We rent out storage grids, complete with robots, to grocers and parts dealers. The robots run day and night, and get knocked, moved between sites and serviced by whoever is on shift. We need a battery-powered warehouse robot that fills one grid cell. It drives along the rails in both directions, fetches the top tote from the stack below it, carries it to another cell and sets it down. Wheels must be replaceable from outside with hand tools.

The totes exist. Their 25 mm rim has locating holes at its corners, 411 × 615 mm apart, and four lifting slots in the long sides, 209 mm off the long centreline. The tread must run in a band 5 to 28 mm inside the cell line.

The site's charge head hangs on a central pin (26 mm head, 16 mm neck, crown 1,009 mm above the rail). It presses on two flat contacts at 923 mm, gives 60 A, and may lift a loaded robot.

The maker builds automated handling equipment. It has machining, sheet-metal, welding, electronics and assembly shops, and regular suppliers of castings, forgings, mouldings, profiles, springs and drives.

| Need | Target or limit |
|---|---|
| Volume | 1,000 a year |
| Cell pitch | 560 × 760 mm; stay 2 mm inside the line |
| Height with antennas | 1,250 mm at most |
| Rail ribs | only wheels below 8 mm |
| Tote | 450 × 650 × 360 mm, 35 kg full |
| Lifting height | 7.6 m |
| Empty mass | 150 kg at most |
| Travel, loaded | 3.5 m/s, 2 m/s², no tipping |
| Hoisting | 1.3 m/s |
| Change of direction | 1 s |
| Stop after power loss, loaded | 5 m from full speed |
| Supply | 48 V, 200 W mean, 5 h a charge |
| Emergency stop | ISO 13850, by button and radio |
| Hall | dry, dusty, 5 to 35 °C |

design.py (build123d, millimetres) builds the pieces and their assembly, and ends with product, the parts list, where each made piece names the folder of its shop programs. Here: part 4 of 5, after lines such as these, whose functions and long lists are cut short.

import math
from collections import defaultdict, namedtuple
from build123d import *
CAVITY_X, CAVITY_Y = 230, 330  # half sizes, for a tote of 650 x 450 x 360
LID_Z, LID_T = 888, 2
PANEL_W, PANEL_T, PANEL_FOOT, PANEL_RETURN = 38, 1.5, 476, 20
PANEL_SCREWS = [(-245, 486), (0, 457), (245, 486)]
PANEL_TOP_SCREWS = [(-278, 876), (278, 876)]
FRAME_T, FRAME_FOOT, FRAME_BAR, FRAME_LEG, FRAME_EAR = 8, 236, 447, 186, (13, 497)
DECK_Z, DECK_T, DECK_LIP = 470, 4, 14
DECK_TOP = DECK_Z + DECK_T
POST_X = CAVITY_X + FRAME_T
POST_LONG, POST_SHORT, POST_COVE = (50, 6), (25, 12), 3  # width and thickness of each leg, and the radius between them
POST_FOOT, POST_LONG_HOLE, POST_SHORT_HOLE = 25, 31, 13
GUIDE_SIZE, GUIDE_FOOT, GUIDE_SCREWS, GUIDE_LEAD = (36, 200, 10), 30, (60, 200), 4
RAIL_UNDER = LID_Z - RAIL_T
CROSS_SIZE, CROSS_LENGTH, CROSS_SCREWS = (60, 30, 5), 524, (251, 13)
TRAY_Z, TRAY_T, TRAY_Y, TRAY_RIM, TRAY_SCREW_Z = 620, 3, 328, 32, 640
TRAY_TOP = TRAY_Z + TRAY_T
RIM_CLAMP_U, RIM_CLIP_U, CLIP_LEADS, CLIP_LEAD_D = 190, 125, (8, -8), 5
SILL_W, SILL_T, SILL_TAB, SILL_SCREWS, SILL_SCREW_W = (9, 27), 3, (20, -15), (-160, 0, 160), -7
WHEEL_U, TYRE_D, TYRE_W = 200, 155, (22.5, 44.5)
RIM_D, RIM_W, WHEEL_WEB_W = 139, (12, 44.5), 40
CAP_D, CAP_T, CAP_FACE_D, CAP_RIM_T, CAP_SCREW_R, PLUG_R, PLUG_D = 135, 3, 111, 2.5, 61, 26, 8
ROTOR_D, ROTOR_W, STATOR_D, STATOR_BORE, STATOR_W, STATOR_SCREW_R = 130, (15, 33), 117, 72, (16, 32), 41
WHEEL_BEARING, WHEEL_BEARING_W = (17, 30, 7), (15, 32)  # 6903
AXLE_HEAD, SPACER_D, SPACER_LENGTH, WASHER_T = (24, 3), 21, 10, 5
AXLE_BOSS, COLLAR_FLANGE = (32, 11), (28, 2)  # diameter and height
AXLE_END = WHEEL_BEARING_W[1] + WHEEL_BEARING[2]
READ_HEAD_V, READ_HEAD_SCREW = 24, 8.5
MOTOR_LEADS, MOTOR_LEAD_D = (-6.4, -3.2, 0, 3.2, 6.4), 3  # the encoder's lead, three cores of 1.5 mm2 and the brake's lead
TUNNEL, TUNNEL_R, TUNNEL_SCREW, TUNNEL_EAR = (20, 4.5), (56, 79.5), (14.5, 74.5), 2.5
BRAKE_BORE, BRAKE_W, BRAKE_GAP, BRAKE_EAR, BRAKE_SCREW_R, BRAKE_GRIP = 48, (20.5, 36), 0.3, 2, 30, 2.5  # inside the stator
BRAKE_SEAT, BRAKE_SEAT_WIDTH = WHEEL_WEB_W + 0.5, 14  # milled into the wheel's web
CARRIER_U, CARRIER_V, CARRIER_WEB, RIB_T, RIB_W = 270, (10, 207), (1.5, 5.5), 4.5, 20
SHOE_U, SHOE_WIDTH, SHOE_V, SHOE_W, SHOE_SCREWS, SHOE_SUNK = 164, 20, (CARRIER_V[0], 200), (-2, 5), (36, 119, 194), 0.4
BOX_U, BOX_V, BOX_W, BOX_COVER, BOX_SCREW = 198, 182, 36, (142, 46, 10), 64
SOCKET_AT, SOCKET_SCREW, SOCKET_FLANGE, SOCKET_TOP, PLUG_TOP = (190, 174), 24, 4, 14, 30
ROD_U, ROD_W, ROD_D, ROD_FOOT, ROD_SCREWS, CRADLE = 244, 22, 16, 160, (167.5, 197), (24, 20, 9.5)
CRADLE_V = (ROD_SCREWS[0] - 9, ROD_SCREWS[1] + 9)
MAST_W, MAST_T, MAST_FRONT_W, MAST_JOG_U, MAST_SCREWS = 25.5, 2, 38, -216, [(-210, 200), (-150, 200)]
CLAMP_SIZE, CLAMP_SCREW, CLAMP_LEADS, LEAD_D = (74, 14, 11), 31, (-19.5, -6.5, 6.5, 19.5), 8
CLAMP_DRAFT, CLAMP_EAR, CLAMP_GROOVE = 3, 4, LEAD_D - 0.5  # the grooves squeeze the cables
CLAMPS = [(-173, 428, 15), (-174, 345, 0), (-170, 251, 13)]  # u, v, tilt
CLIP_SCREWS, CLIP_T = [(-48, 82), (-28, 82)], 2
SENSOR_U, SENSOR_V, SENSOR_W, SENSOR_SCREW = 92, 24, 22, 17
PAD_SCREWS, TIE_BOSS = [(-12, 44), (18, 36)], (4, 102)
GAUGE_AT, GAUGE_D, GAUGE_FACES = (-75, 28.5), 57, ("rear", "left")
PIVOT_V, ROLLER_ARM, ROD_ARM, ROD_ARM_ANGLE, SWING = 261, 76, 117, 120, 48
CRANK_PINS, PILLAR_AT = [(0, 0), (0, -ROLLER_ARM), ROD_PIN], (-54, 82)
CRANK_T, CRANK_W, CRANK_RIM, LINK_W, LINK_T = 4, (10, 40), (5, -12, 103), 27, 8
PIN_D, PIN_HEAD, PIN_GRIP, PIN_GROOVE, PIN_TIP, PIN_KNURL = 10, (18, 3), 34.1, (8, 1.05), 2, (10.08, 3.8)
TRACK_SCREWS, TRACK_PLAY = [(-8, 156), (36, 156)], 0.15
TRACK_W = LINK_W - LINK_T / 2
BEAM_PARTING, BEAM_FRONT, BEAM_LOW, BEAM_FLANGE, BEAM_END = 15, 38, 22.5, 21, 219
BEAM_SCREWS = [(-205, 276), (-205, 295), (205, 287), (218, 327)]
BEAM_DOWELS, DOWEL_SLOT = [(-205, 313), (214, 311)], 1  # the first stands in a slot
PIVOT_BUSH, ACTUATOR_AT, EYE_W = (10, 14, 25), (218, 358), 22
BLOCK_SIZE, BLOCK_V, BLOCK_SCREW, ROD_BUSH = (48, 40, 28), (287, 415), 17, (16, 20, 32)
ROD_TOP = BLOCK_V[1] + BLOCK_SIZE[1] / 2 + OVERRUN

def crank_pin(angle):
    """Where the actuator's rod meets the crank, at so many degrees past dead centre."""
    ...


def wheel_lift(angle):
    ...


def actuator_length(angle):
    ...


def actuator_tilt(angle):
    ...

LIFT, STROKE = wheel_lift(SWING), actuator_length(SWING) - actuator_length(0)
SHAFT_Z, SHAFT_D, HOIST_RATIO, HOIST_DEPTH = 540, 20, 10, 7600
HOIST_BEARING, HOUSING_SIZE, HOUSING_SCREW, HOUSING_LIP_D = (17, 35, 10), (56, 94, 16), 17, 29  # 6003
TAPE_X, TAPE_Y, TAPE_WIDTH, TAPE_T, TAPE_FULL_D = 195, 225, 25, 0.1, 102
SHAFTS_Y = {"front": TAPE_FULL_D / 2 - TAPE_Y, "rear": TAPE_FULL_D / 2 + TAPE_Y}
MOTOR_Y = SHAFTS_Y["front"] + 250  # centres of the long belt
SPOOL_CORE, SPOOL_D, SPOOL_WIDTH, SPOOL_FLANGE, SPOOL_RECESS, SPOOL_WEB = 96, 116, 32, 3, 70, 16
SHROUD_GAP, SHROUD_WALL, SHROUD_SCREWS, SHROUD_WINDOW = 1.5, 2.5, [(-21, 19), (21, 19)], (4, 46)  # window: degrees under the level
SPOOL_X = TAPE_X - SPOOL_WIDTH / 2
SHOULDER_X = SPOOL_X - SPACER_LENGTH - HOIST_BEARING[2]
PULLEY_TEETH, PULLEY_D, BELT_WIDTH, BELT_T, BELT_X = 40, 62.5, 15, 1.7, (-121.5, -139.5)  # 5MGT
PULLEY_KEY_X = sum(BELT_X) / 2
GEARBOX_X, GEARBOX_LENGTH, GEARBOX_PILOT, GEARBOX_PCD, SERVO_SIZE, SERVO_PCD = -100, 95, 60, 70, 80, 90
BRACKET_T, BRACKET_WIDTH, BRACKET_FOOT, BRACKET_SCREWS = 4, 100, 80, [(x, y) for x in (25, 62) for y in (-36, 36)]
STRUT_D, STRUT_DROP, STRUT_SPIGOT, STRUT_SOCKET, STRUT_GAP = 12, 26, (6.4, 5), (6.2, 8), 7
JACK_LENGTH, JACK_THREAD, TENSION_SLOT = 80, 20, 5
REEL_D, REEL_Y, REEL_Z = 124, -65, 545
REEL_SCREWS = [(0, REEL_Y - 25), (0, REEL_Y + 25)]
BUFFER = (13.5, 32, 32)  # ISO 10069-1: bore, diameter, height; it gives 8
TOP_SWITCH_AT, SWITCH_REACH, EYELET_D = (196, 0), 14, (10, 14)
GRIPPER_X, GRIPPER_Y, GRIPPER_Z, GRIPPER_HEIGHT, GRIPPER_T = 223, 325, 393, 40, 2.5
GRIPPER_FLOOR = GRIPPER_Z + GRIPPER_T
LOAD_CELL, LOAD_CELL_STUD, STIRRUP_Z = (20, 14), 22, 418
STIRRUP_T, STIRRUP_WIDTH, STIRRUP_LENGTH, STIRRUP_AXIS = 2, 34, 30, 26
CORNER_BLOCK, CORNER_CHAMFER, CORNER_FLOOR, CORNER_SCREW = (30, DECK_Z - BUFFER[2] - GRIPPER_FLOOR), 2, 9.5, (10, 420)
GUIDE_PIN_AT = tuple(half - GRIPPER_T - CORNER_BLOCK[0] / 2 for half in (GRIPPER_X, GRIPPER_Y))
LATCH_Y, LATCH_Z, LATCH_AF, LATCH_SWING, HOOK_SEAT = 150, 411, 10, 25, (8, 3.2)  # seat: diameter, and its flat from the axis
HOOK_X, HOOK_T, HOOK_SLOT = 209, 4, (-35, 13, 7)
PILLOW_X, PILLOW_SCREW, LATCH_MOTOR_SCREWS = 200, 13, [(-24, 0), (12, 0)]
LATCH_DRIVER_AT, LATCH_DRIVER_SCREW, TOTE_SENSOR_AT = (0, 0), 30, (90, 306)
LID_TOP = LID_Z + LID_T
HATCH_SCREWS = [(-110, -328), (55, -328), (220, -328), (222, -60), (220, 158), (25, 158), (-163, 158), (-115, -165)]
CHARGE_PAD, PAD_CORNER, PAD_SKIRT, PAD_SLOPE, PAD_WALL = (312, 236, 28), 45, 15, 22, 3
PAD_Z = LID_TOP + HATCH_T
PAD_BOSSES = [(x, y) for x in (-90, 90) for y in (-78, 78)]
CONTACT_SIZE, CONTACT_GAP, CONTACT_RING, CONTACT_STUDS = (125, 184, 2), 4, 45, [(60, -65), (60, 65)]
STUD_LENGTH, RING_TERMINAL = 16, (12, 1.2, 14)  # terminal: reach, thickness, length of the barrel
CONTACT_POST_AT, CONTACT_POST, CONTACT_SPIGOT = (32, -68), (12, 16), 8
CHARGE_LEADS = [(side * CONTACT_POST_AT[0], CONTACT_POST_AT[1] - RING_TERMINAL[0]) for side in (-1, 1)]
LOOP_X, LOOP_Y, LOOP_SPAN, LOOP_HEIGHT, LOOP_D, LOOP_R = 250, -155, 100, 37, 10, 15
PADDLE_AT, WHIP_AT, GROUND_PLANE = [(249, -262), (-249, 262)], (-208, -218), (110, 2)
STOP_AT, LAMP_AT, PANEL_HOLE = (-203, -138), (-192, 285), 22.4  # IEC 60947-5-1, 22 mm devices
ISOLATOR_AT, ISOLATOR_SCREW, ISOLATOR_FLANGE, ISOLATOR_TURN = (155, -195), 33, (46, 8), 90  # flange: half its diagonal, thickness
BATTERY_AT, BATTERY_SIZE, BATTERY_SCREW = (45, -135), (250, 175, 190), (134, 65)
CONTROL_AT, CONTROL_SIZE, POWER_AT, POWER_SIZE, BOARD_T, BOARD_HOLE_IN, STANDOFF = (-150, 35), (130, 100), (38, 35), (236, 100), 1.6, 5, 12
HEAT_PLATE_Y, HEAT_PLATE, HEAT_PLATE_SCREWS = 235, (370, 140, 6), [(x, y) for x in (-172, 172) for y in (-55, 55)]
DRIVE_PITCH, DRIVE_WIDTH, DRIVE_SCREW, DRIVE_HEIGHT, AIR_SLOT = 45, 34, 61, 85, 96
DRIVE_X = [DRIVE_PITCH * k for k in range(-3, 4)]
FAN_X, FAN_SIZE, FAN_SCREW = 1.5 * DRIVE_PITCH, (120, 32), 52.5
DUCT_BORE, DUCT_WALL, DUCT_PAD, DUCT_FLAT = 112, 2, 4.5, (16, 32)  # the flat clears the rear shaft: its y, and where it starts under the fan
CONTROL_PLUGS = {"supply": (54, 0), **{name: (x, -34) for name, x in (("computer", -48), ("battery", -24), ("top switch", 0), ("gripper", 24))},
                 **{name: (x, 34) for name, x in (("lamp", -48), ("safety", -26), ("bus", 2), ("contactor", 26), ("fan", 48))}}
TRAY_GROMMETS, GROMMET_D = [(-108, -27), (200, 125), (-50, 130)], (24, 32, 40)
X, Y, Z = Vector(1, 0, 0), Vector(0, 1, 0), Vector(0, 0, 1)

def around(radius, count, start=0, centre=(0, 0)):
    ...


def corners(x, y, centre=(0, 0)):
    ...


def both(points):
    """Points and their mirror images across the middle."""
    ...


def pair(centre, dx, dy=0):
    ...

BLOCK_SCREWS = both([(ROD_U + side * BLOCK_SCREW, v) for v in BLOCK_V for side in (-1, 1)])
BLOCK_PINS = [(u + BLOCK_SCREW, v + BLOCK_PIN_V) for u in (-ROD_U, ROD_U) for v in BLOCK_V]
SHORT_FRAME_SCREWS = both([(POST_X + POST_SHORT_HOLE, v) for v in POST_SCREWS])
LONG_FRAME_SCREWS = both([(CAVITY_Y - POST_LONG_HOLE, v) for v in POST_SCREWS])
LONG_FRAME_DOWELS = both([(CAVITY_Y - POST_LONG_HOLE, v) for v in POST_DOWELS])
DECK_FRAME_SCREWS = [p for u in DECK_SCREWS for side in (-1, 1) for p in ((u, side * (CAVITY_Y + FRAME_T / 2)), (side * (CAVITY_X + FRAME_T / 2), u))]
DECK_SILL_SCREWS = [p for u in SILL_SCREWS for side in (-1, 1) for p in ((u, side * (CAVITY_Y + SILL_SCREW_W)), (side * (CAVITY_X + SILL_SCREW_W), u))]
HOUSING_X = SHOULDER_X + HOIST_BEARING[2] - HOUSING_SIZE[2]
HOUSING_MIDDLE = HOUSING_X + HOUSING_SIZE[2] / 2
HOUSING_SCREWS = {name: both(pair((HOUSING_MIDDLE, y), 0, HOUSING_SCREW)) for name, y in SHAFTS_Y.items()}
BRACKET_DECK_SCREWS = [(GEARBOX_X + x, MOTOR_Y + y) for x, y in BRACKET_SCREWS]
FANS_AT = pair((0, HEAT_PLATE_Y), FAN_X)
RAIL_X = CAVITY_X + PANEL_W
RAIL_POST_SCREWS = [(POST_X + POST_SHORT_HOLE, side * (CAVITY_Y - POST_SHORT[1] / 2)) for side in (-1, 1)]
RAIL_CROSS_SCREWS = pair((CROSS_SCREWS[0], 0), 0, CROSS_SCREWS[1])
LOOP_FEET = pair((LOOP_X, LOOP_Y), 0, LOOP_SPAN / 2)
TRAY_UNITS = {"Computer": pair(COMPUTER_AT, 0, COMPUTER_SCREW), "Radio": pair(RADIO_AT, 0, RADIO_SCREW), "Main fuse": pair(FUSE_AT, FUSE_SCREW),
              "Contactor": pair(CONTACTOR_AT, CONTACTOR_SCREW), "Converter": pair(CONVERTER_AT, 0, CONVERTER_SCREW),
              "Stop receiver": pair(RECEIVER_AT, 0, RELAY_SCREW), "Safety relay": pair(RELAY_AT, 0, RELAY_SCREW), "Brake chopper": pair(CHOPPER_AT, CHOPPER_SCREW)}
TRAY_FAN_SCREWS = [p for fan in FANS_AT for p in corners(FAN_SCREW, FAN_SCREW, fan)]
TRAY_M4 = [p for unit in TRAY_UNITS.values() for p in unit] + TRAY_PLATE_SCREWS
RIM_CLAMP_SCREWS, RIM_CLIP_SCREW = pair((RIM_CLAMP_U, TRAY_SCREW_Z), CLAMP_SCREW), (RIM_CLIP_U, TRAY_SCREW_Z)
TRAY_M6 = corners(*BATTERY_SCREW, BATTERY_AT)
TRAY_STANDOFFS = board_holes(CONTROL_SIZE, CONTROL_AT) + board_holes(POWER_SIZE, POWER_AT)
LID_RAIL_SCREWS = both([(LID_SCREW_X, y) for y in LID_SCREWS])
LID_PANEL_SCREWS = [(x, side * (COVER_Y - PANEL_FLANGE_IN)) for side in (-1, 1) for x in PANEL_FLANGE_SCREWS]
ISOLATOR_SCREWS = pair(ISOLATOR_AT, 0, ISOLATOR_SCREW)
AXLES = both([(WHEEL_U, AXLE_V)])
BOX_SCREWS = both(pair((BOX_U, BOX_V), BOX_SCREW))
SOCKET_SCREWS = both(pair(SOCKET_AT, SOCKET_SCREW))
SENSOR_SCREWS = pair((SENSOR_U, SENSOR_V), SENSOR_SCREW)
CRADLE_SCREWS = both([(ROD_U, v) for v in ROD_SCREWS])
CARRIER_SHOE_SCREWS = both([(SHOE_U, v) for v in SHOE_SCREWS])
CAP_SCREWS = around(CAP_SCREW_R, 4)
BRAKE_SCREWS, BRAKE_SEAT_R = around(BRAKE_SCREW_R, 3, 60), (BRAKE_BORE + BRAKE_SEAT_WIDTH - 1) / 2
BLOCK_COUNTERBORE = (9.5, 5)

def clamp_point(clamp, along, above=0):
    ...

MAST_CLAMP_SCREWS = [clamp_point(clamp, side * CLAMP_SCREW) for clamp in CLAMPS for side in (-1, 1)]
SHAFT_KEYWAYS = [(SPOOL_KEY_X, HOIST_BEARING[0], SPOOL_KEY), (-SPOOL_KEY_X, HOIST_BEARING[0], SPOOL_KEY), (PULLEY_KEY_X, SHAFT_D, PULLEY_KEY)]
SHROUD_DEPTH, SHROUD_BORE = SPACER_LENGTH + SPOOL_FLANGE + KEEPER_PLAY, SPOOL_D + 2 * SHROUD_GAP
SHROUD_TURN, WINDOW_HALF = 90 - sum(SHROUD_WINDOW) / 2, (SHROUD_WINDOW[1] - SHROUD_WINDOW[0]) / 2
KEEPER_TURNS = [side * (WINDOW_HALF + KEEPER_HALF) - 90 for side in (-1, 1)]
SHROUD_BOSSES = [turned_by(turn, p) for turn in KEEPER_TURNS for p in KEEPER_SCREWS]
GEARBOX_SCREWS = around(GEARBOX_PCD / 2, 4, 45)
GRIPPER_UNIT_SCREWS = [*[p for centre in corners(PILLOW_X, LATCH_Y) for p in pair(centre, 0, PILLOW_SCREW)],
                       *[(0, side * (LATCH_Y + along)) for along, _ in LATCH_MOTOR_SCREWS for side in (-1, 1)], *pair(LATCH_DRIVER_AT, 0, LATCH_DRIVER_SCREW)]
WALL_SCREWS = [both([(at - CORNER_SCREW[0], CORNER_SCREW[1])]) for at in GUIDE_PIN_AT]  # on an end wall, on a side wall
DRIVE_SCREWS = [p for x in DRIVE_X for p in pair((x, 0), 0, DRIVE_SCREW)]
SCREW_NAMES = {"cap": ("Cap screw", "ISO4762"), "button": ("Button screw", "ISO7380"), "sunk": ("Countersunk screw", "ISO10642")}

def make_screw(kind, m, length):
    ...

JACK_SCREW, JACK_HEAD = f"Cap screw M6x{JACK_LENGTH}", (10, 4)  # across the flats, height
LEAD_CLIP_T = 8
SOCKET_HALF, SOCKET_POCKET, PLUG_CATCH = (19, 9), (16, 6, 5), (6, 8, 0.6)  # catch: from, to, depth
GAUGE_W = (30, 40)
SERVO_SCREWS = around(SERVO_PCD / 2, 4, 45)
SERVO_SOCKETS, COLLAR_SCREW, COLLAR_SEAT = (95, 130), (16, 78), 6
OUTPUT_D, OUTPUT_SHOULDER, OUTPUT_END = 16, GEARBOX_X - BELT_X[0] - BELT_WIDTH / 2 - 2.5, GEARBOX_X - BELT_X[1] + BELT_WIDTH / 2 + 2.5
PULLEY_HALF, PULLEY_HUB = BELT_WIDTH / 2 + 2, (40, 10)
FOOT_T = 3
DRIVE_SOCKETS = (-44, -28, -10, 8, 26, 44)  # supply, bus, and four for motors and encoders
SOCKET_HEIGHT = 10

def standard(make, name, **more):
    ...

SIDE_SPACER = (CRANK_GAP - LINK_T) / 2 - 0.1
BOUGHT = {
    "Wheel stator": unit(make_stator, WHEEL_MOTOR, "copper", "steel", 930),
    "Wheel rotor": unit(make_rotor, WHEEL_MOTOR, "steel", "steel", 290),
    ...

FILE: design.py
# ======================================================================== putting it together

places, bodies, order = defaultdict(list), defaultdict(list, frame=[]), []
joins, joints, loops, couples, stops, drives, cables = [], [], [], [], [], [], []
WORLD, FLIP, ALONG_X = Location(), Rot(180, 0, 0), Rot(0, 90, 0)
FACES = {name: Rot(0, 0, 90 * k) * Pos(0, -(CAVITY_Y, CAVITY_X)[k % 2], 0) * Rot(90, 0, 0) for k, name in enumerate(("front", "right", "rear", "left"))}
POSE = {"front": 0, "right": SWING, "rear": 0, "left": SWING}


def point(frame, *at):
    return [round(v, 3) for v in (frame * Pos(*at)).position]


def way(frame, along):
    return [round(v, 6) for v in (frame * Pos(along)).position - frame.position]


def put(piece, place, body="frame"):
    places[piece].append(place)
    bodies[body].append(f"{piece}-{len(places[piece])}")
    return bodies[body][-1]


def step(steps, copies, frame=WORLD, along=Z, travel=60):
    steps.append({"put": [copies] if isinstance(copies, str) else copies, "from": way(frame, along), "travel": travel})
    return copies


def group(steps, name, inner, frame=WORLD, along=Z, travel=60):
    steps.append({"group": name, "steps": inner})
    step(steps, f"@{name}", frame, along, travel)


def fit(steps, piece, frame, points, z, body="frame", flip=False, along=Z, travel=60):
    """Copies at points of a frame, all put in one step."""
    copies = [put(piece, frame * Pos(*p, z) * (FLIP if flip else WORLD), body) for p in points]
    return step(steps, copies, frame, -along if flip else along, travel)


def screws(steps, kind, m, length, frame, points, z, body="frame", flip=False):
    """All screws are bought with a locking patch, DIN 267-28."""
    name = f"{SCREW_NAMES[kind][0]} M{m}x{length}"
    BOUGHT.setdefault(name, standard(lambda: make_screw(kind, m, length), f"{SCREW_NAMES[kind][1]} M{m}x{length}", finish="zinc steel"))
    return fit(steps, name, frame, points, z, body, flip, travel=length + 45)


def clinch(steps, m, sheet, frame, points, z, body="frame", flip=True):
    joins.extend([nut, sheet, "press"] for nut in fit(steps, f"Clinch nut M{m}", frame, points, z, body, flip, travel=40))


def end_washer(steps, frame, body):
    washer = step(steps, put("End washer", frame, body), frame)
    screws(steps, "sunk", 6, 16, frame, [(0, 0)], WASHER_T, body)
    return washer


def joint(name, kind, on, moves, frame, at, axis, **more):
    joints.append({"name": name, "type": kind, "on": on, "moves": moves, "at": point(frame, *at), "axis": way(frame, axis), **more})


def span(low, high, now):
    return [round(low - now, 2), round(high - now, 2)]


def build_frame():
    def posts(side):
        for y, piece in ((side, "Corner post right"), (-side, "Corner post left")):
            turn = Rot(0, 0, 0 if y > 0 else 180)
            step(order, put(piece, Pos(side * POST_X, y * CAVITY_Y, 0) * turn), along=X * side)

    plates = {"right": step(order, put("Long frame", FACES["right"]), FACES["right"])}
    posts(1)
    screws(order, "cap", 6, 14, FACES["right"], LONG_FRAME_SCREWS, FRAME_T + POST_LONG[1])
    for name in ("front", "rear"):
        plates[name] = step(order, put("Short frame", FACES[name]), FACES[name])
    posts(-1)
    for name in ("front", "rear"):
        screws(order, "sunk", 6, 20, FACES[name], SHORT_FRAME_SCREWS, FRAME_T)
    plates["left"] = step(order, put("Long frame", FACES["left"]), along=Z, travel=680)
    screws(order, "cap", 6, 14, FACES["left"], LONG_FRAME_SCREWS, FRAME_T + POST_LONG[1])
    for name, plate in plates.items():
        joins.extend([pin, plate, "press"] for pin in fit(order, "Beam dowel", FACES[name], BEAM_DOWELS, 0))
        joins.extend([pin, plate, "press"] for pin in fit(order, "Block dowel", FACES[name], BLOCK_PINS, 0))
    for name in ("right", "left"):
        joins.extend([pin, plates[name], "press"] for pin in fit(order, "Frame dowel", FACES[name], LONG_FRAME_DOWELS, 0))
        inward = FACES[name] * Pos(0, 0, FRAME_T) * Rot(0, 180, 0)
        along = pair((0, GUIDE_FOOT + GUIDE_SIZE[1] / 2), CAVITY_Y - POST_LONG_HOLE)
        fit(order, "Cavity guide", inward, along, 0)
        screws(order, "sunk", 4, 16, inward, [(u, z) for u, _ in along for z in GUIDE_SCREWS], GUIDE_SIZE[2])


def build_wheel(steps, name, frame, carrier, carrier_body):
    """One hub motor, on the axle's frame."""
    body, web = f"{name} wheel", CARRIER_WEB[1]
    axle = step(steps, put("Axle", frame * Pos(0, 0, CARRIER_WEB[0] + AXLE_HEAD[1]), carrier_body), frame, -Z)
    step(steps, put("Encoder head", frame * Pos(0, READ_HEAD_V, web), carrier_body), frame)
    screws(steps, "button", 3, 6, frame, pair((0, READ_HEAD_V), READ_HEAD_SCREW), web + 2, carrier_body)
    step(steps, put("Lead tunnel", frame * Pos(0, 0, web), carrier_body), frame)
    screws(steps, "button", 3, 6, frame, pair((0, TUNNEL_SCREW[1]), TUNNEL_SCREW[0]), web + TUNNEL_EAR, carrier_body)
    stator = step(steps, put("Wheel stator", frame, carrier_body), frame)
    step(steps, put("Brake magnet", frame, carrier_body), frame)
    screws(steps, "cap", 4, 25, frame, around(STATOR_SCREW_R, 4, 45), STATOR_W[1] + BRAKE_EAR, carrier_body)
    step(steps, put("Axle collar", frame * Pos(0, 0, AXLE_BOSS[1]), carrier_body), frame)
    inner = []
    wheel, tyre = step(inner, put("Wheel", frame, body), frame), put("Tyre", frame, body)
    inner.append({"put": [tyre], "in_place": "poured"})
    step(inner, put("Brake armature", frame, body), frame, -Z)
    screws(inner, "button", 3, 6, frame, BRAKE_SCREWS, BRAKE_SEAT - BRAKE_GRIP, body, flip=True)
    rotor = step(inner, put("Wheel rotor", frame, body), frame, -Z)
    for w in reversed(WHEEL_BEARING_W):
        rings = step(inner, [put("Wheel bearing inner", frame * Pos(0, 0, w), carrier_body), put("Wheel bearing outer", frame * Pos(0, 0, w), body)], frame, -Z)
        joins.append([rings[1], wheel, "press"])
        if w == WHEEL_BEARING_W[1]:
            step(inner, put("Bearing spacer", frame * Pos(0, 0, w - SPACER_LENGTH), carrier_body), frame, -Z)
    clip = step(inner, put("Circlip", frame * Pos(0, 0, WHEEL_BEARING_W[0] - 1.2), body), frame, -Z)
    ring = step(inner, put("Encoder ring", frame * Pos(0, 0, RIM_W[0]), body), frame, -Z)
    group(steps, body, inner, frame)
    end_washer(steps, frame * Pos(0, 0, AXLE_END), carrier_body)
    step(steps, put("Wheel cap", frame * Pos(0, 0, RIM_W[1]), body), frame)
    screws(steps, "sunk", 3, 8, frame, CAP_SCREWS, RIM_W[1] + CAP_RIM_T, body)
    plug = step(steps, put("Cap plug", frame * Pos(PLUG_R, 0, RIM_W[1]), body), frame)
    joins.extend([[axle, carrier, "press"], [tyre, wheel, "overmould"], [rotor, wheel, "glue"], [ring, wheel, "glue"], [clip, wheel, "snap"], [plug, wheel, "press"]])
    joint(body, "hinge", carrier_body, body, frame, (0, 0, sum(TYRE_W) / 2), -Z if name.startswith(("front", "left")) else Z)
    drives.append({"joint": body, "by": [stator, rotor], "rated": 7, "peak": 14, "speed": 2960, "brake": True})
    return [body, tyre]


def pinned(steps, frame, body):
    """The E-clip on a pivot pin whose head bears on the frame's origin."""
    return step(steps, put("E-clip", frame * Pos(0, 0, -PIN_GRIP - 1) * Rot(0, 0, -90), body), frame, Y, 30)


def build_crank(name, face, rider, angle):
    """Beam, crank, roller, track and actuator, built on the bench."""
    steps, crank, outer = [], f"{name} crank", CRANK_W[1] + CRANK_T
    turn, link = face * Pos(0, PIVOT_V, 0) * Rot(0, 0, angle), LINK_W - LINK_T / 2
    aim = Rot(0, 0, actuator_tilt(angle))
    cheek = step(steps, put("Crank plate", turn * Pos(0, 0, CRANK_W[1]), crank), face)
    joins.extend([pin, cheek, "press"] for pin in fit(steps, "Pivot pin", turn, CRANK_PINS, outer, crank))
    step(steps, put("Crank pillar", turn * Pos(*PILLAR_AT, CRANK_W[0] + CRANK_T), crank), face, -Z)
    screws(steps, "button", 5, 12, turn, [PILLAR_AT], outer, crank)
    step(steps, [put("Pin spacer", turn * Pos(*p, link + LINK_T + 0.05), crank) for p in CRANK_PINS[1:]], face, -Z)
    case, plug = (put(piece, face * Pos(*ACTUATOR_AT, LINK_W) * aim, f"{name} actuator") for piece in ("Lift actuator", "Actuator plug"))
    rod = put("Actuator rod", face * Pos(*crank_pin(angle), LINK_W) * aim, f"{name} rod")
    step(steps, [case, plug, rod], face, -Z)
    roller = turn * Pos(*CRANK_PINS[1], link)
    step(steps, [put("Roller inner", roller, crank), put("Roller outer", roller, f"{name} roller")], face, -Z)
    step(steps, put("Roller track", rider * Pos(0, 0, TRACK_W), f"{name} carrier"), face, -Z)
    step(steps, [put("Pin spacer", turn * Pos(*p, link - SIDE_SPACER - 0.05), crank) for p in CRANK_PINS[1:]], face, -Z)
    inner = []
    beam, bush = step(inner, put("Lift beam", face), face), step(inner, put("Pivot bush", face * Pos(0, PIVOT_V, LINK_W)), face)
    joins.append([bush, beam, "press"])
    fit(inner, "Shim ring", face, [ACTUATOR_AT], BEAM_FLANGE)
    group(steps, f"{name} beam", inner, face, -Z)
    step(steps, put("Shoulder screw", face * Pos(*ACTUATOR_AT, EYE_W)), face)
    step(steps, put("Inner crank", turn * Pos(0, 0, CRANK_W[0]), crank), face, -Z)
    screws(steps, "button", 5, 12, turn, [PILLAR_AT], CRANK_W[0], crank, flip=True)
    for p in CRANK_PINS:
        pinned(steps, turn * Pos(*p, outer), crank)

    joint(crank, "hinge", "frame", crank, face, (0, PIVOT_V, LINK_W), Z, range=span(0, SWING, angle))
    joint(f"{name} roller", "hinge", crank, f"{name} roller", roller, (0, 0, LINK_T / 2), Z)
    joint(f"{name} actuator", "hinge", "frame", f"{name} actuator", face, (*ACTUATOR_AT, LINK_W), Z, range=span(actuator_tilt(0), actuator_tilt(SWING), actuator_tilt(angle)))
    joint(f"{name} lift", "slide", f"{name} actuator", f"{name} rod", face * Pos(*ACTUATOR_AT, LINK_W) * aim, (-100, 0, 0), -X,
          range=span(actuator_length(0), actuator_length(SWING), actuator_length(angle)))
    loops.append({"between": [f"{name} rod", crank], "at": point(face, *crank_pin(angle), LINK_W), "axis": way(face, Z)})
    loops.append({"between": [f"{name} carrier", f"{name} roller"], "type": "slot", "at": point(roller, 0, 0, LINK_T / 2), "axis": way(face, Z), "along": way(face, X)})
    stops.extend({"joint": f"{name} lift", "at": end, "between": [rod, case]} for end in joints[-1]["range"])
    drives.append({"joint": f"{name} lift", "by": [case, rod], "rated": 1000, "peak": 2000, "speed": 170, "brake": True})
    return steps


def build_module(name):
    face, angle, body, steps = FACES[name], POSE[name], f"{name} carrier", []
    rider, upright = face * Pos(0, wheel_lift(angle), 0), Rot(-90, 0, 0)
    carrier = step(steps, put("Wheel carrier", rider, body), face)
    joint(body, "slide", "frame", body, face, (ROD_U, BLOCK_V[0], ROD_W), Y, range=span(0, LIFT, wheel_lift(angle)))
    wheels = [build_wheel(steps, f"{name} {side}", rider * Pos(*axle, 0), carrier, body) for side, axle in zip(("left", "right"), AXLES)]
    step(steps, [put("Carrier shoe", rider * Pos(u, 0, SHOE_W[1]) * Rot(0, 180, 0), body) for u in (-SHOE_U, SHOE_U)], face, -Z)
    screws(steps, "sunk", 3, 8, rider, CARRIER_SHOE_SCREWS, SHOE_W[0] + SHOE_SUNK, body, flip=True)
    sockets = fit(steps, "Motor socket", rider, both([SOCKET_AT]), CARRIER_WEB[1], body)
    screws(steps, "button", 3, 8, rider, SOCKET_SCREWS, CARRIER_WEB[1] + SOCKET_FLANGE, body)
    fit(steps, "Grid sensor", rider, [(SENSOR_U, SENSOR_V)], SENSOR_W, body)
    screws(steps, "button", 4, 25, rider, SENSOR_SCREWS, SENSOR_W + 16, body)
    if name in GAUGE_FACES:
        gauge = f"{name} measuring wheel"
        parts = step(steps, [put("Measuring arm", rider, body), put("Measuring wheel", rider * Pos(*GAUGE_AT, 0), gauge)], face)
        screws(steps, "button", 5, 16, rider, PAD_SCREWS, RIB_W + 9, body)
        joint(gauge, "hinge", body, gauge, rider, (*GAUGE_AT, sum(GAUGE_W) / 2), Z if name == "rear" else -Z)
        wheels.append([gauge, parts[1]])
    rods = {u: put("Guide rod", rider * Pos(u, ROD_FOOT, ROD_W) * upright, body) for u in (-ROD_U, ROD_U)}
    step(steps, list(rods.values()), face)
    screws(steps, "button", 6, 16, rider, CRADLE_SCREWS, CRADLE[2], body, flip=True)
    for u, rod in rods.items():
        joins.append([step(steps, put("Stop sleeve", rider * Pos(u, CRADLE_V[1], ROD_W) * upright, body), face, Y, 240), rod, "press"])
    fit(steps, "Cable clip", rider, [(0, 0)], BOX_W, body)
    screws(steps, "button", 4, 10, rider, CLIP_SCREWS, BOX_W + CLIP_T, body)

    for at in [face * Pos(u, v, ROD_W) * upright for u in rods for v in BLOCK_V]:
        inner = []
        guide = step(inner, put("Guide block", at), face)
        joins.append([step(inner, put("Rod bush", at), face, -Y), guide, "press"])
        group(order, guide.lower(), inner, face)
    screws(order, "cap", 5, 30, face, BLOCK_SCREWS, FRAME_T + BLOCK_SIZE[2] - BLOCK_COUNTERBORE[1])
    group(order, f"{name} module", steps, face, -Y, 480)
    for u in rods:
        end_washer(order, rider * Pos(u, ROD_TOP, ROD_W) * upright, body)
    group(order, f"{name} linkage", build_crank(name, face, rider, angle), face, travel=80)
    screws(order, "button", 6, 20, face, BEAM_SCREWS, BEAM_FLANGE)
    screws(order, "cap", 6, 12, rider, TRACK_SCREWS, TRACK_W - 5, body, flip=True)
    inner = []
    clinch(inner, 4, step(inner, put("Cable mast", rider, body), face), rider, MAST_CLAMP_SCREWS, MAST_W, body)
    group(order, f"{name} mast", inner, face)
    screws(order, "button", 4, 10, rider, MAST_SCREWS, MAST_W + MAST_T, body)
    step(order, [put("Cable clamp", rider * Pos(u, v, MAST_W + MAST_T) * Rot(0, 0, tilt), body) for u, v, tilt in CLAMPS], face)
    screws(order, "cap", 4, 8, rider, MAST_CLAMP_SCREWS, MAST_W + MAST_T + CLAMP_EAR, body)
    joins.extend([plug, socket, "snap"] for plug, socket in zip(fit(order, "Motor plug", rider, both([SOCKET_AT]), CARRIER_WEB[1], body), sockets))
    fit(order, "Terminal cover", rider, both([(BOX_U, BOX_V)]), BOX_W, body)
    screws(order, "cap", 4, 10, rider, BOX_SCREWS, BOX_W + 3, body)
    return wheels

def build_hoist_shaft(steps, name, belt_x):
    """The shaft's keyways look down."""
    body, inner, y = f"{name} shaft", [], SHAFTS_Y[name]
    axis = Pos(0, y, SHAFT_Z) * ALONG_X
    shaft = step(inner, put("Hoist shaft", axis, body))

    def key(piece, z, d, size):
        step(inner, put(piece, axis * Location(Plane((d / 2 - size[2], 0, z), x_dir=Z, z_dir=X)), body), axis, X)

    key("Pulley key", *SHAFT_KEYWAYS[2])
    hub = axis * Pos(0, 0, belt_x) * (FLIP if belt_x > PULLEY_KEY_X else WORLD)
    pulley = step(inner, put("Shaft pulley", hub, body), along=-X, travel=120)
    step(inner, put("Set screw", hub * Pos(-SHAFT_D / 2 - 8, 0, PULLEY_HALF + PULLEY_HUB[1] / 2) * Rot(0, -90, 0), body))
    for side, keyway in zip((1, -1), SHAFT_KEYWAYS):
        end = axis * (WORLD if side > 0 else FLIP)
        housing = Location(Plane((side * HOUSING_X, y, SHAFT_Z), x_dir=Y * side, z_dir=X * side))
        step(inner, put("Bearing housing", housing), end)
        rings = step(inner, [put("Hoist bearing inner", end * Pos(0, 0, SHOULDER_X), body), put("Hoist bearing outer", end * Pos(0, 0, SHOULDER_X))], end)
        step(inner, put("Bearing spacer", end * Pos(0, 0, SPOOL_X - SPACER_LENGTH), body), end)
        key("Spool key", *keyway)
        rim = housing * Pos(0, 0, HOUSING_SIZE[2] + SHROUD_DEPTH) * Rot(0, 0, -side * SHROUD_TURN)
        step(inner, put("Spool shroud", rim * Rot(0, 180, 0)), end)
        screws(inner, "button", 4, 10, housing, SHROUD_SCREWS, HOUSING_SIZE[2] + SHROUD_WALL)
        spool = step(inner, put("Spool", end * Pos(0, 0, SPOOL_X), body), end)
        end_washer(inner, end * Pos(0, 0, SPOOL_X + SPOOL_WEB), body)
        tape = put("Hoist tape", end * Pos(0, 0, TAPE_X), body)
        inner.append({"put": [tape], "in_place": "wound"})
        for keeper in [rim * Rot(0, 0, turn) for turn in KEEPER_TURNS]:
            step(inner, put("Tape keeper", keeper), keeper, X, 80)
        fit(inner, "Keeper screw", rim, SHROUD_BOSSES, SHROUD_WALL)
        joins.extend([[rings[0], shaft, "press"], [tape, spool, "linked"]])
    group(steps, body, inner, travel=140)
    joint(body, "hinge", "frame", body, axis, (0, 0, 0), Z)
    return pulley


def build_struts(steps):
    """They close a ring with the shafts, so they follow the belts."""
    for k, x in enumerate((-HOUSING_MIDDLE, HOUSING_MIDDLE), 1):
        inner, end = [], Pos(x, SHAFTS_Y["front"] + HOUSING_SIZE[0] / 2 + STRUT_GAP, SHAFT_Z - STRUT_DROP) * Rot(-90, 0, 0)
        steps.append({"put": [put("Belt strut", end)], "path": [[0, -STRUT_SPIGOT[1] - 1, 0], [math.copysign(1, x), 0, 0], [0, 0, 120]]})
        fit(inner, JACK_SCREW, end, [(0, 0)], STRUT_SOCKET[1] - JACK_LENGTH, flip=True, travel=JACK_LENGTH + 45)
        step(inner, put("Nut M6", end * Pos(0, 0, -STRUT_GAP - HOUSING_SIZE[0]) * FLIP), end, travel=JACK_LENGTH)
        group(steps, f"jack {k}", inner, end, -Z, JACK_LENGTH + 20)


def build_hoist():
    steps, axis, deck = [], Pos(GEARBOX_X, MOTOR_Y, SHAFT_Z) * Location(Plane.YZ), Pos(0, 0, DECK_TOP)
    sheet = step(steps, put("Deck", Pos(0, 0, DECK_Z)))
    clinch(steps, 4, sheet, WORLD, DECK_SILL_SCREWS, DECK_Z)
    joins.append([step(steps, put("Deck eyelet", Pos(0, 0, DECK_Z))), sheet, "glue"])
    joins.extend([seal, sheet, "glue"] for seal in fit(steps, "Duct seal", deck, FANS_AT, 0))
    for k, p in enumerate(corners(*GUIDE_PIN_AT), 1):
        inner = []
        step(inner, put("Dock pin", Pos(*p, DECK_Z)))
        step(inner, put("Buffer", Pos(*p, DECK_Z - BUFFER[2])))
        group(steps, f"dock {k}", inner, along=-Z)
    screws(steps, "button", 6, 16, deck, corners(*GUIDE_PIN_AT), 0)
    inner, motor = [], axis * Pos(0, 0, GEARBOX_LENGTH)
    clinch(inner, 6, step(inner, put("Motor bracket", deck * Pos(GEARBOX_X, MOTOR_Y, 0))), deck, BRACKET_DECK_SCREWS, BRACKET_T, flip=False)
    _, sun, output = step(inner, [put("Gearbox", axis), put("Gearbox input", axis, "hoist rotor"), put("Gearbox output", axis, "hoist output")], axis, travel=140)
    screws(inner, "cap", 6, 14, axis, GEARBOX_SCREWS, -BRACKET_T, flip=True)
    servo = step(inner, [put("Hoist motor", motor), put("Hoist motor rotor", motor, "hoist rotor")], axis)
    joins.append([sun, servo[1], "clamp"])
    screws(inner, "cap", 6, 20, motor, SERVO_SCREWS, 8)
    screws(inner, "cap", 5, 16, axis * Pos(COLLAR_SCREW[0], 0, COLLAR_SCREW[1]) * Rot(-90, 0, 0), [(0, 0)], COLLAR_SEAT, "hoist rotor")
    pulley = step(inner, put("Drive pulley", axis, "hoist output"), axis, -Z)
    end_washer(inner, axis * Pos(0, 0, -OUTPUT_END) * FLIP, "hoist output")
    group(steps, "hoist motor", inner, travel=140)
    fit(steps, "Washer M6", WORLD, BRACKET_DECK_SCREWS, DECK_Z, flip=True)
    screws(steps, "button", 6, 16, WORLD, BRACKET_DECK_SCREWS, DECK_Z - 1.6, flip=True)
    joint("hoist", "hinge", "frame", "hoist output", axis, (0, 0, 0), Z, range=[0, round(HOIST_DEPTH / TAPE_RATIO)])
    joint("hoist rotor", "hinge", "frame", "hoist rotor", motor, (0, 0, 0), Z)
    couples.append({"follows": "hoist rotor", "drive": "hoist", "ratio": HOIST_RATIO, "between": [sun, output], "unit": True})
    drives.append({"joint": "hoist", "by": servo, "rated": 22, "peak": 44, "speed": 1800, "brake": True})
    for (name, y), x, piece in zip(SHAFTS_Y.items(), BELT_X, ("Long belt", "Short belt")):
        driven = build_hoist_shaft(steps, name, x)
        belt = put(piece, Pos(x, (y + MOTOR_Y) / 2, SHAFT_Z) * Location(Plane.YZ))
        steps.append({"put": [belt], "in_place": "threaded"})  # an endless belt, passed over spool and housing while the shaft lies loose, with no strut
        couples.append({"follows": f"{name} shaft", "drive": "hoist", "between": [driven, pulley], "belt": belt})
        fit(steps, "Washer M6", WORLD, HOUSING_SCREWS[name], DECK_Z, flip=True)
        screws(steps, "cap", 6, 20, WORLD, HOUSING_SCREWS[name], DECK_Z - 1.6, flip=True)
    build_struts(steps)
    fit(steps, "Cable reel", deck, [(0, REEL_Y)], 0, travel=140)
    screws(steps, "button", 6, 12, WORLD, REEL_SCREWS, DECK_Z, flip=True)
    fit(steps, "Top switch", deck, [TOP_SWITCH_AT], 0, travel=190)
    fit(steps, "Sensor nut", WORLD, [TOP_SWITCH_AT], DECK_Z, flip=True)
    group(order, "hoist", steps, travel=480)
    screws(order, "button", 4, 12, deck, DECK_FRAME_SCREWS, 0)
    for k, face in enumerate(FACES.values()):
        level_with_deck = face * Pos(0, DECK_TOP, 0) * Rot(-90, 0, 0)
        strip = step(order, put(("Short sill", "Long sill")[k % 2], level_with_deck), face, travel=70)
        joins.append([step(order, put("Edge trim", level_with_deck), face), strip, "clamp"])
    step(order, [put("Spool guard", Pos(0, 0, DECK_TOP + SILL_T) * turn) for turn in (WORLD, Rot(0, 0, 180))], travel=160)
    screws(order, "button", 4, 10, deck, DECK_SILL_SCREWS[::2], SILL_T)
    screws(order, "button", 4, 12, deck, DECK_SILL_SCREWS[1::2], SILL_T + PANEL_T)  # on the long sides, through the spool guards


LATCHES = {"rear latch": WORLD, "front latch": Rot(0, 0, 180)}


def build_anchor(steps, foot):
    """Load cell, stirrup and thimble of one tape. X points outward."""
    rise = STIRRUP_Z - GRIPPER_FLOOR
    step(steps, put("Load cell", foot, "gripper"))
    screws(steps, "button", 6, 10, foot, [(0, 0)], -GRIPPER_T, "gripper", flip=True)
    step(steps, put("Nut M6", foot * Pos(0, 0, rise) * FLIP, "gripper"))
    stirrup = step(steps, put("Tape stirrup", foot * Pos(0, 0, rise), "gripper"))
    step(steps, put("Lock nut M6", foot * Pos(0, 0, rise + STIRRUP_T), "gripper"))
    eye = foot * Pos(0, 0, rise + STIRRUP_AXIS) * Location(Plane.YZ)
    step(steps, put("Pivot bush", eye, "gripper"))
    joins.append([step(steps, put("Pivot pin", eye * Pos(0, 0, STIRRUP_WIDTH / 2), "gripper"), eye), stirrup, "press"])
    pinned(steps, eye * Pos(0, 0, STIRRUP_WIDTH / 2), "gripper")


def build_gripper():
    steps, floor = [], Pos(0, 0, GRIPPER_FLOOR)
    step(steps, put("Gripper frame", Pos(0, 0, GRIPPER_Z), "gripper"))
    for name, turn in LATCHES.items():
        inner, centre = [], turn * Pos(0, LATCH_Y, LATCH_Z) * Rot(0, 0, 90)
        axis = centre * Location(Plane.XZ)
        step(inner, put("Latch shaft", axis, name), axis)
        motor = step(inner, [put("Latch motor", centre, "gripper"), put("Latch motor output", axis, name)], axis, travel=240)
        for side in (-1, 1):
            end = axis * (WORLD if side > 0 else FLIP) * Pos(0, 0, HOOK_X + HOOK_T / 2)
            step(inner, put("Pillow block", centre * Pos(0, -side * PILLOW_X, 0), "gripper"), end)
            step(inner, put("Latch hook", axis * Pos(0, 0, side * HOOK_X - HOOK_T / 2), name), end)
            step(inner, put("Large washer M4", end, name), end)
            screws(inner, "button", 4, 10, end, [(0, 0)], 1, name)
        group(steps, name, inner, travel=90)
        joint(name, "hinge", "gripper", name, axis, (0, 0, 0), -Z, range=[0, LATCH_SWING])
        drives.append({"joint": name, "by": motor, "rated": 1.5, "peak": 3, "speed": 120, "brake": True})
    fit(steps, "Latch driver", floor, [LATCH_DRIVER_AT], 0, "gripper")
    screws(steps, "button", 4, 8, WORLD, GRIPPER_UNIT_SCREWS, GRIPPER_Z, "gripper", flip=True)
    blocks = step(steps, [put("Corner block", floor * Pos(*p, 0) * Rot(0, 0, 90 * k), "gripper") for k, p in enumerate(corners(*GUIDE_PIN_AT), 2)])
    for k, face in enumerate(FACES.values()):
        screws(steps, "sunk", 3, 8, face, WALL_SCREWS[k % 2], (GRIPPER_Y - CAVITY_Y, GRIPPER_X - CAVITY_X)[k % 2], "gripper")
    step(steps, [put("Guide pin", Pos(*p, GRIPPER_Z), "gripper") for p in corners(*GUIDE_PIN_AT)], along=-Z)
    screws(steps, "cap", 6, 25, floor, corners(*GUIDE_PIN_AT), CORNER_FLOOR, "gripper")
    step(steps, put("Tote sensor", Pos(*TOTE_SENSOR_AT, GRIPPER_Z), "gripper"), along=-Z, travel=130)
    fit(steps, "Sensor nut", floor, [TOTE_SENSOR_AT], 0, "gripper")
    for x, y in corners(TAPE_X, TAPE_Y):
        build_anchor(steps, floor * Pos(x, y, 0) * Rot(0, 0, 0 if x > 0 else 180))
    group(order, "gripper", steps, along=-Z, travel=450)
    joint("gripper", "cord", "frame", "gripper", WORLD, (0, 0, REEL_Z), -Z, range=[0, HOIST_DEPTH])
    stops.append({"joint": "gripper", "at": 0, "between": [blocks[0], "Buffer-1"]})
    couples.append({"follows": "gripper", "drive": "front shaft", "ratio": TAPE_RATIO, "drum": "Hoist tape-1"})


DRIVES = dict(zip(("rear", "left", "short lifts", "hoist", "long lifts", "front", "right"), DRIVE_X))
RIM_FACE = {name: (TRAY_Y - CAVITY_Y, FRAME_T)[k % 2] for k, name in enumerate(FACES)}  # w of the tray's rim


def build_tray():
    steps, top = [], Pos(0, 0, TRAY_TOP)
    tray = step(steps, put("Tray", Pos(0, 0, TRAY_Z)))
    clinch(steps, 4, tray, WORLD, TRAY_M4, TRAY_Z)
    clinch(steps, 6, tray, WORLD, TRAY_M6, TRAY_Z)
    rim = pair((0, TRAY_SCREW_Z), CAVITY_Y - POST_LONG_HOLE)
    for name in ("right", "left"):
        clinch(steps, 6, tray, FACES[name], rim, FRAME_T - TRAY_T)
    for name, w in RIM_FACE.items():
        clinch(steps, 4, tray, FACES[name], [*RIM_CLAMP_SCREWS, RIM_CLIP_SCREW], w - TRAY_T)
    joins.extend([post, tray, "press"] for post in step(steps, [put("Board standoff", Pos(*p, TRAY_Z)) for p in TRAY_STANDOFFS], along=-Z))
    fit(steps, "Tray grommet", WORLD, TRAY_GROMMETS, TRAY_Z)
    step(steps, [put("Controller board", Pos(*CONTROL_AT, TRAY_Z + STANDOFF)), put("Power board", Pos(*POWER_AT, TRAY_Z + STANDOFF))])
    screws(steps, "button", 3, 8, WORLD, TRAY_STANDOFFS, TRAY_Z + STANDOFF + BOARD_T)
    step(steps, [put(piece, top * Pos((a[0] + b[0]) / 2, (a[1] + b[1]) / 2, 0)) for piece, (a, b) in TRAY_UNITS.items()], travel=90)
    screws(steps, "button", 4, 10, top, [p for unit_screws in TRAY_UNITS.values() for p in unit_screws], FOOT_T)
    plate = top * Pos(0, HEAT_PLATE_Y, 0)
    step(steps, put("Heat plate", plate), travel=90)
    screws(steps, "cap", 4, 12, plate, HEAT_PLATE_SCREWS, HEAT_PLATE[2])
    step(steps, [put("Fan", Pos(*p, TRAY_Z - FAN_SIZE[1])) for p in FANS_AT], along=-Z)
    step(steps, [put("Fan duct", Pos(*p, TRAY_Z - FAN_SIZE[1]) * Rot(0, 180, 0)) for p in FANS_AT], along=-Z)
    screws(steps, "cap", 4, 45, WORLD, TRAY_FAN_SCREWS, TRAY_Z - FAN_SIZE[1] - DUCT_PAD, flip=True)
    step(steps, [put("Hoist drive" if name == "hoist" else "Lift drive" if "lifts" in name else "Wheel drive", plate * Pos(x, 0, HEAT_PLATE[2])) for name, x in DRIVES.items()], travel=110)
    screws(steps, "cap", 4, 8, plate, DRIVE_SCREWS, HEAT_PLATE[2] + FOOT_T)
    group(order, "tray", steps, travel=310)
    for name in ("right", "left"):
        screws(order, "cap", 6, 14, FACES[name], rim, FRAME_T + POST_LONG[1])
    for name, w in RIM_FACE.items():
        fit(order, "Cable clamp", FACES[name], [(RIM_CLAMP_U, TRAY_SCREW_Z)], w)
        screws(order, "cap", 4, 10, FACES[name], RIM_CLAMP_SCREWS, w + CLAMP_EAR)
        fit(order, "Lead clip", FACES[name], [RIM_CLIP_SCREW], w)
        screws(order, "cap", 4, 14, FACES[name], [RIM_CLIP_SCREW], w + LEAD_CLIP_T)


TERMINAL_Z = PAD_Z + CHARGE_PAD[2] - CONTACT_POST[1]


def build_roof():
    steps, lid_top, turns = [], Pos(0, 0, LID_TOP), (WORLD, Rot(0, 0, 180))
    step(steps, put("Cross beam", Pos(0, 0, RAIL_UNDER)))
    step(steps, [put("Top rail", turn * Pos(RAIL_X, 0, LID_Z)) for turn in turns])
    screws(steps, "sunk", 6, 20, WORLD, both(RAIL_CROSS_SCREWS), LID_Z)
    fit(steps, "Lock nut M6", WORLD, both(RAIL_CROSS_SCREWS), RAIL_UNDER - CROSS_SIZE[2], flip=True)
    step(steps, put("Lifting pin", Pos(0, 0, RAIL_UNDER)))
    fit(steps, "Nut M16", WORLD, [(0, 0)], RAIL_UNDER - CROSS_SIZE[2], flip=True)
    group(order, "top frame", steps)
    screws(order, "sunk", 6, 16, WORLD, both(RAIL_POST_SCREWS), LID_Z)

    steps = []
    lid = step(steps, put("Lid", Pos(0, 0, LID_Z)))
    clinch(steps, 4, lid, WORLD, HATCH_SCREWS, LID_Z)
    fit(steps, "Ground plane", lid_top, [WHIP_AT], 0)
    fit(steps, "Whip antenna", lid_top, [WHIP_AT], GROUND_PLANE[1])
    fit(steps, "Antenna nut", WORLD, [WHIP_AT], LID_Z, flip=True)
    step(steps, [put(piece, lid_top * Pos(*STOP_AT, 0)) for piece in ("Stop button", "Stop button head")], travel=260)
    fit(steps, "Status lamp", lid_top, [LAMP_AT], 0, travel=240)
    fit(steps, "Panel nut", WORLD, [STOP_AT, LAMP_AT], LID_Z, flip=True)
    group(order, "lid", steps, travel=180)
    screws(order, "button", 4, 8, lid_top, LID_RAIL_SCREWS, 0)
    step(order, [put("Lid loop", lid_top * Pos(x, LOOP_Y, 0) * Rot(0, 0, 90)) for x in (-LOOP_X, LOOP_X)])
    screws(order, "cap", 6, 16, WORLD, both(LOOP_FEET), RAIL_UNDER, flip=True)
    step(order, [put("Paddle antenna", lid_top * Pos(*p, 0) * Rot(0, 0, turn)) for p, turn in zip(PADDLE_AT, (90, 0))])
    fit(order, "Antenna nut", WORLD, PADDLE_AT, RAIL_UNDER, flip=True)

    fit(order, "Battery", WORLD, [BATTERY_AT], TRAY_TOP, travel=480)
    screws(order, "cap", 6, 12, WORLD, TRAY_M6, TRAY_TOP + FOOT_T)

    steps, crown = [], PAD_Z + CHARGE_PAD[2]
    step(steps, put("Charge pad", Pos(0, 0, PAD_Z)))
    for side, plate in ((1, Pos(0, 0, crown)), (-1, Pos(0, 0, crown + CONTACT_SIZE[2]) * Rot(0, 180, 0))):
        inner = []
        contact = step(inner, put("Charge contact", plate))
        joins.append([step(inner, put("Contact post", Pos(side * CONTACT_POST_AT[0], CONTACT_POST_AT[1], crown)), along=-Z), contact, "braze"])
        studs = [put("Contact stud", Pos(side * x, y, crown + CONTACT_SIZE[2]) * FLIP) for x, y in CONTACT_STUDS]
        joins.extend([stud, contact, "press"] for stud in step(inner, studs))
        group(steps, contact.lower(), inner)
    fit(steps, "Washer M6", WORLD, both(CONTACT_STUDS), crown - PAD_WALL, flip=True)
    fit(steps, "Lock nut M6", WORLD, both(CONTACT_STUDS), crown - PAD_WALL - 1.6, flip=True)
    posts = both([CONTACT_POST_AT])
    step(steps, [put("Ring terminal", Pos(*p, TERMINAL_Z) * Rot(0, 0, -90) * FLIP) for p in posts], along=-Z)
    fit(steps, "Washer M6", WORLD, posts, TERMINAL_Z - RING_TERMINAL[1], flip=True)
    screws(steps, "cap", 6, 12, WORLD, posts, TERMINAL_Z - RING_TERMINAL[1] - 1.6, flip=True)
    inner = []
    hatch = step(inner, put("Hatch", lid_top))
    clinch(inner, 4, hatch, WORLD, ISOLATOR_SCREWS, LID_TOP)
    fit(inner, "Hatch grommet", WORLD, CHARGE_LEADS, LID_TOP)
    seat = Pos(*ISOLATOR_AT, PAD_Z)
    switch, knob = step(inner, [put("Main switch", seat), put("Main switch knob", seat, "switch knob")], travel=120)
    screws(inner, "button", 4, 14, WORLD, ISOLATOR_SCREWS, PAD_Z + ISOLATOR_FLANGE[1])
    joint("main switch", "hinge", "frame", "switch knob", seat, (0, 0, 0), Z, range=[0, ISOLATOR_TURN], holds_by=[knob, switch])
    stops.extend({"joint": "main switch", "at": end, "between": [knob, switch]} for end in (0, ISOLATOR_TURN))
    group(steps, "hatch plate", inner, along=-Z)
    fit(steps, "Tapping screw", WORLD, PAD_BOSSES, LID_TOP, flip=True)
    group(order, "hatch", steps, travel=220)
    screws(order, "button", 4, 8, WORLD, HATCH_SCREWS, PAD_Z)


def build_panels():
    for name in ("right", "left", "front", "rear"):
        face, skin = FACES[name], FACES[name] * Pos(0, 0, PANEL_W)
        fit(order, "Panel standoff", face, PANEL_SCREWS, FRAME_T)
        if name in ("right", "left"):
            step(order, put("Long panel", skin), face)
            screws(order, "button", 4, 8, skin, PANEL_TOP_SCREWS, PANEL_T)
        else:
            steps = []
            sheet = step(steps, put("Short panel", skin), face)
            clinch(steps, 4, sheet, WORLD, [p for p in LID_PANEL_SCREWS if (p[1] < 0) == (name == "front")], LID_Z - PANEL_T)
            group(order, f"{name} panel", steps, face)
        screws(order, "button", 4, 8, skin, PANEL_SCREWS, PANEL_T)
    screws(order, "button", 4, 8, WORLD, LID_PANEL_SCREWS, LID_TOP)


# ======================================================================== cables

TAPE_RATIO = round(math.radians(TAPE_FULL_D / 2), 4)  # mm a degree off the full spool; 5% less at full depth
BEND = 3.6  # least radius, in diameters
BOARD_TOP, DRIVE_TOP = TRAY_Z + STANDOFF + BOARD_T, TRAY_TOP + HEAT_PLATE[2] + DRIVE_HEIGHT + SOCKET_HEIGHT


def on(body, frame, points):
    return [(body, (frame * Pos(*p)).position) for p in points]


def cable(d, route, finish="black rubber", radius=None):
    """Lays a cable through corners (body, point), and rounds each of them."""
    radius, (bodies_on, points) = radius or BEND * d, zip(*[c if isinstance(c[0], str) else ("frame", Vector(c)) for c in route])
    legs = [(b - a).normalized() for a, b in zip(points, points[1:])]
    through = [(bodies_on[0], points[0], legs[0])]
    for body, p, before, after in zip(bodies_on[1:], points[1:], legs, legs[1:]):
        half = math.radians(before.get_angle(after)) / 2
        reach, middle = radius * math.tan(half), (body, p, (before + after).normalized())
        if half > 0.3:
            middle = (body, p + (after - before).normalized() * (radius / math.cos(half) - radius), middle[2])
            through += [(body, p - before * reach, before), middle, (body, p + after * reach, after)]
        else:
            through += [(body, p - before * max(reach, d / 2), before), (body, p + after * max(reach, d / 2), after)]
    through.append((bodies_on[-1], points[-1], legs[-1]))
    cables.append({"d": d, "finish": finish, "through": [[body, [round(v, 2) for v in p], [round(v, 4) for v in along]] for body, p, along in through]})


def over(start, z, end, *via):
    """Up or down from start to the level z, across, and up or down into end."""
    return [start, (*start[:2], z), *[(*p, z) for p in via], (*end[:2], z), end]


def beside(path, shift):
    """A path (u, v, w) on a face, moved sideways to its left."""
    normals = [Z.cross(Vector(b[0] - a[0], b[1] - a[1]).normalized()) for a, b in zip(path, path[1:])]
    mitres = [(a + b) / (1 + a.dot(b)) for a, b in zip(normals[:1] + normals, normals + normals[-1:])]
    return [tuple(Vector(p) + mitre * shift) for p, mitre in zip(path, mitres)]


def drive_socket(name, k, dx=0):
    return DRIVES[name] + 3 + dx, HEAT_PLATE_Y + DRIVE_SOCKETS[k], DRIVE_TOP


def control_plug(name):
    return CONTROL_AT[0] + CONTROL_PLUGS[name][0], CONTROL_AT[1] + CONTROL_PLUGS[name][1], BOARD_TOP


def power_plug(at):
    return POWER_AT[0] + at[0], POWER_AT[1] + at[1], BOARD_TOP


def terminal(at, size, dx, dy):
    return at[0] + dx, at[1] + dy, TRAY_TOP + size[2] + SOCKET_HEIGHT


def wire_face(name):
    """Power and encoder cable of each wheel and of the actuator, and the short leads on the carrier."""
    face, body, w = FACES[name], f"{name} carrier", MAST_W + MAST_T + CLAMP_GROOVE / 2
    rider, rim = face * Pos(0, wheel_lift(POSE[name]), 0), RIM_FACE[name] + CLAMP_GROOVE / 2
    z, via = {"front": (790, 30), "right": (760, None), "rear": (760, None), "left": (790, -150)}[name]
    (socket_u, socket_v), rise = (SOCKET_AT[0], SOCKET_AT[1] + SOCKET_HALF[1]), RIM_CLAMP_U + 22

    def grooves(along):
        return [(*clamp_point(clamp, along, above), w) for clamp in CLAMPS for above in (20, -20)]

    tails = {-1: [(6 - socket_u, socket_v + 20, w), (6 - socket_u, socket_v, w)],
             1: [(-112, 205, w), (-112, 165, w), (-55, 131, w), (55, 131, w), (110, 168, w), (110, 222, w), (socket_u, 222, w), (socket_u, socket_v, w)]}
    for k, along in enumerate(CLAMP_LEADS):
        side = 1 if along > 0 else -1
        pair_at = side * (CLAMP_LEADS[2] + CLAMP_LEADS[3]) / 2
        fixed = beside([(rise, z, rim), (rise, 712, rim), (RIM_CLAMP_U, 665, rim), (RIM_CLAMP_U, 622, rim), (RIM_CLAMP_U, 560, 22), (40, 535, 24)], along)
        loop = beside([(-80, 535, 28), (-198, 522, w), *grooves(0)[:2]], along)[:2]
        riding = grooves(along)[:-1] + beside([*grooves(pair_at)[-2:], *tails[side]], along - pair_at)[1:]
        top, socket = (face * Pos(*fixed[0])).position, drive_socket(name, 2 + (k if name in ("front", "right") else 3 - k))
        turn = [] if via is None else [(top.X, via, z) if name == "front" else (via - along, top.Y, z)]
        cable(LEAD_D, [socket, (*socket[:2], z), *turn, *on("frame", face, fixed), *on(body, rider, loop + riding[1:])])
    flat, (encoder, *phases, brake), side = CARRIER_WEB[1] + MOTOR_LEAD_D / 2, MOTOR_LEADS, socket_u - SOCKET_HALF[0]
    for u, v in AXLES:
        start = SOCKET_AT[1] - SOCKET_HALF[1]
        cable(MOTOR_LEAD_D, on(body, rider, [(u + encoder, start, flat), (u + encoder, v + READ_HEAD_V + 5, flat)]))
        cable(MOTOR_LEAD_D, on(body, rider, [(u + brake, start, flat), (u + brake, v + BRAKE_SCREW_R + 2, flat), (u + brake, v + BRAKE_SCREW_R + 2, BRAKE_W[0])]))
        for du in phases:
            cable(MOTOR_LEAD_D, on(body, rider, [(u + du, start, flat), (u + du, v + STATOR_SCREW_R + 8, flat), (u + du, v + STATOR_SCREW_R, STATOR_W[0])]))
    cable(3.5, on(body, rider, [(SENSOR_U, SENSOR_V + 68, 30), (SENSOR_U, 108, 30), (124, 145, 25), (124, 204, 29), (150, 204, 30), (156, 181, 30), (side, 181, 30)]))
    if name in GAUGE_FACES:
        cable(3, on(body, rider, [(22, 58.6, 25), (45, 74.7, 25), (72, 116, 23), (121, 150, 22), (121, 208, 28), (153, 208, 34), (159, 175, 34), (side, 175, 34)]))

    case = face * Pos(*ACTUATOR_AT, LINK_W) * Rot(0, 0, actuator_tilt(POSE[name]))
    cable(5, on(f"{name} actuator", case, [(-124, 32, 12), (-134, 45, 12), (-128, 72, 12), (-4, 72, 14), (-4, 47, 14)]))
    drive, z = ("short lifts", 830) if name in ("front", "rear") else ("long lifts", 808)
    for k, along in enumerate(CLIP_LEADS):
        socket, u, held = drive_socket(drive, 2 + k + 2 * (name in ("rear", "right"))), 216 - 12 * k, RIM_CLIP_U + along
        turn, seat = [(u, 0, z)] if name == "front" else [], RIM_FACE[name] + CLIP_LEAD_D / 2 - 0.15
        down = [(u, z, 26), (u, 775, 26), (held, 712, 24), (held, 668, seat), (held, 614, seat), (held, 578, 31), (held + 8, 525, 32)]
        cable(CLIP_LEAD_D, [socket, (*socket[:2], z), *turn, *on("frame", face, down), *on(f"{name} actuator", case, [(-34 - 12 * k, 105, 5), (-34 - 12 * k, 66, 5)])])

def wire_hoist():
    eye, r = STIRRUP_Z + STIRRUP_AXIS, PIVOT_BUSH[1] / 2 + TAPE_T
    for x, y in corners(TAPE_X, TAPE_Y):
        loop = [(0, 24), (-r, r), (-r, -r), (r, -r), (r, r), (TAPE_T, 24)]  # round the thimble, and back to the weld
        cable(TAPE_T, [(x, y, SHAFT_Z), *on("gripper", WORLD, [(x, y + dy, eye + dz) for dy, dz in loop])], "stainless steel", r - TAPE_T / 2)
        mirror_x, mirror_y = math.copysign(1, x), math.copysign(1, y)
        lead = [(TAPE_X - LOAD_CELL[0] / 2, TAPE_Y), (150, TAPE_Y), (24, 110), (24, 38)]
        cable(3, on("gripper", WORLD, [(mirror_x * u, mirror_y * v, GRIPPER_FLOOR + 2.5) for u, v in lead]))
    cable(4, [(0, 0, REEL_Z), *on("gripper", WORLD, [(0, 0, GRIPPER_FLOOR + 30)])])
    for side in (-1, 1):
        cable(4, on("gripper", WORLD, [(0, side * 38, LATCH_Z + 1), (0, side * (LATCH_Y - 82), LATCH_Z + 1)]))
    cable(3, on("gripper", WORLD, over((*TOTE_SENSOR_AT, GRIPPER_Z + 34), GRIPPER_Z + 48, (20, 25, GRIPPER_FLOOR + 20))))
    (x, y), z = TRAY_GROMMETS[1], SHAFT_Z + 45
    for k, (d, shift) in enumerate(((10, 5), (6, -6))):
        socket = GEARBOX_X + GEARBOX_LENGTH + SERVO_SOCKETS[k]
        cable(d, [(socket, MOTOR_Y + 11, z), (socket, y + shift, z), *over((x, y + shift, z), 850 + 12 * k, drive_socket("hoist", 2 + k))])
    (x, y), z = TRAY_GROMMETS[0], TRAY_Z - 18
    cable(4, [(*TOP_SWITCH_AT, DECK_TOP + 22), (*TOP_SWITCH_AT, z), *over((x, y + 4, z), 668, control_plug("top switch"))])
    cable(4, [(-34, REEL_Y, REEL_Z), (-52, REEL_Y, REEL_Z), (-52, REEL_Y, z), *over((x, y - 4, z), 680, control_plug("gripper"))])
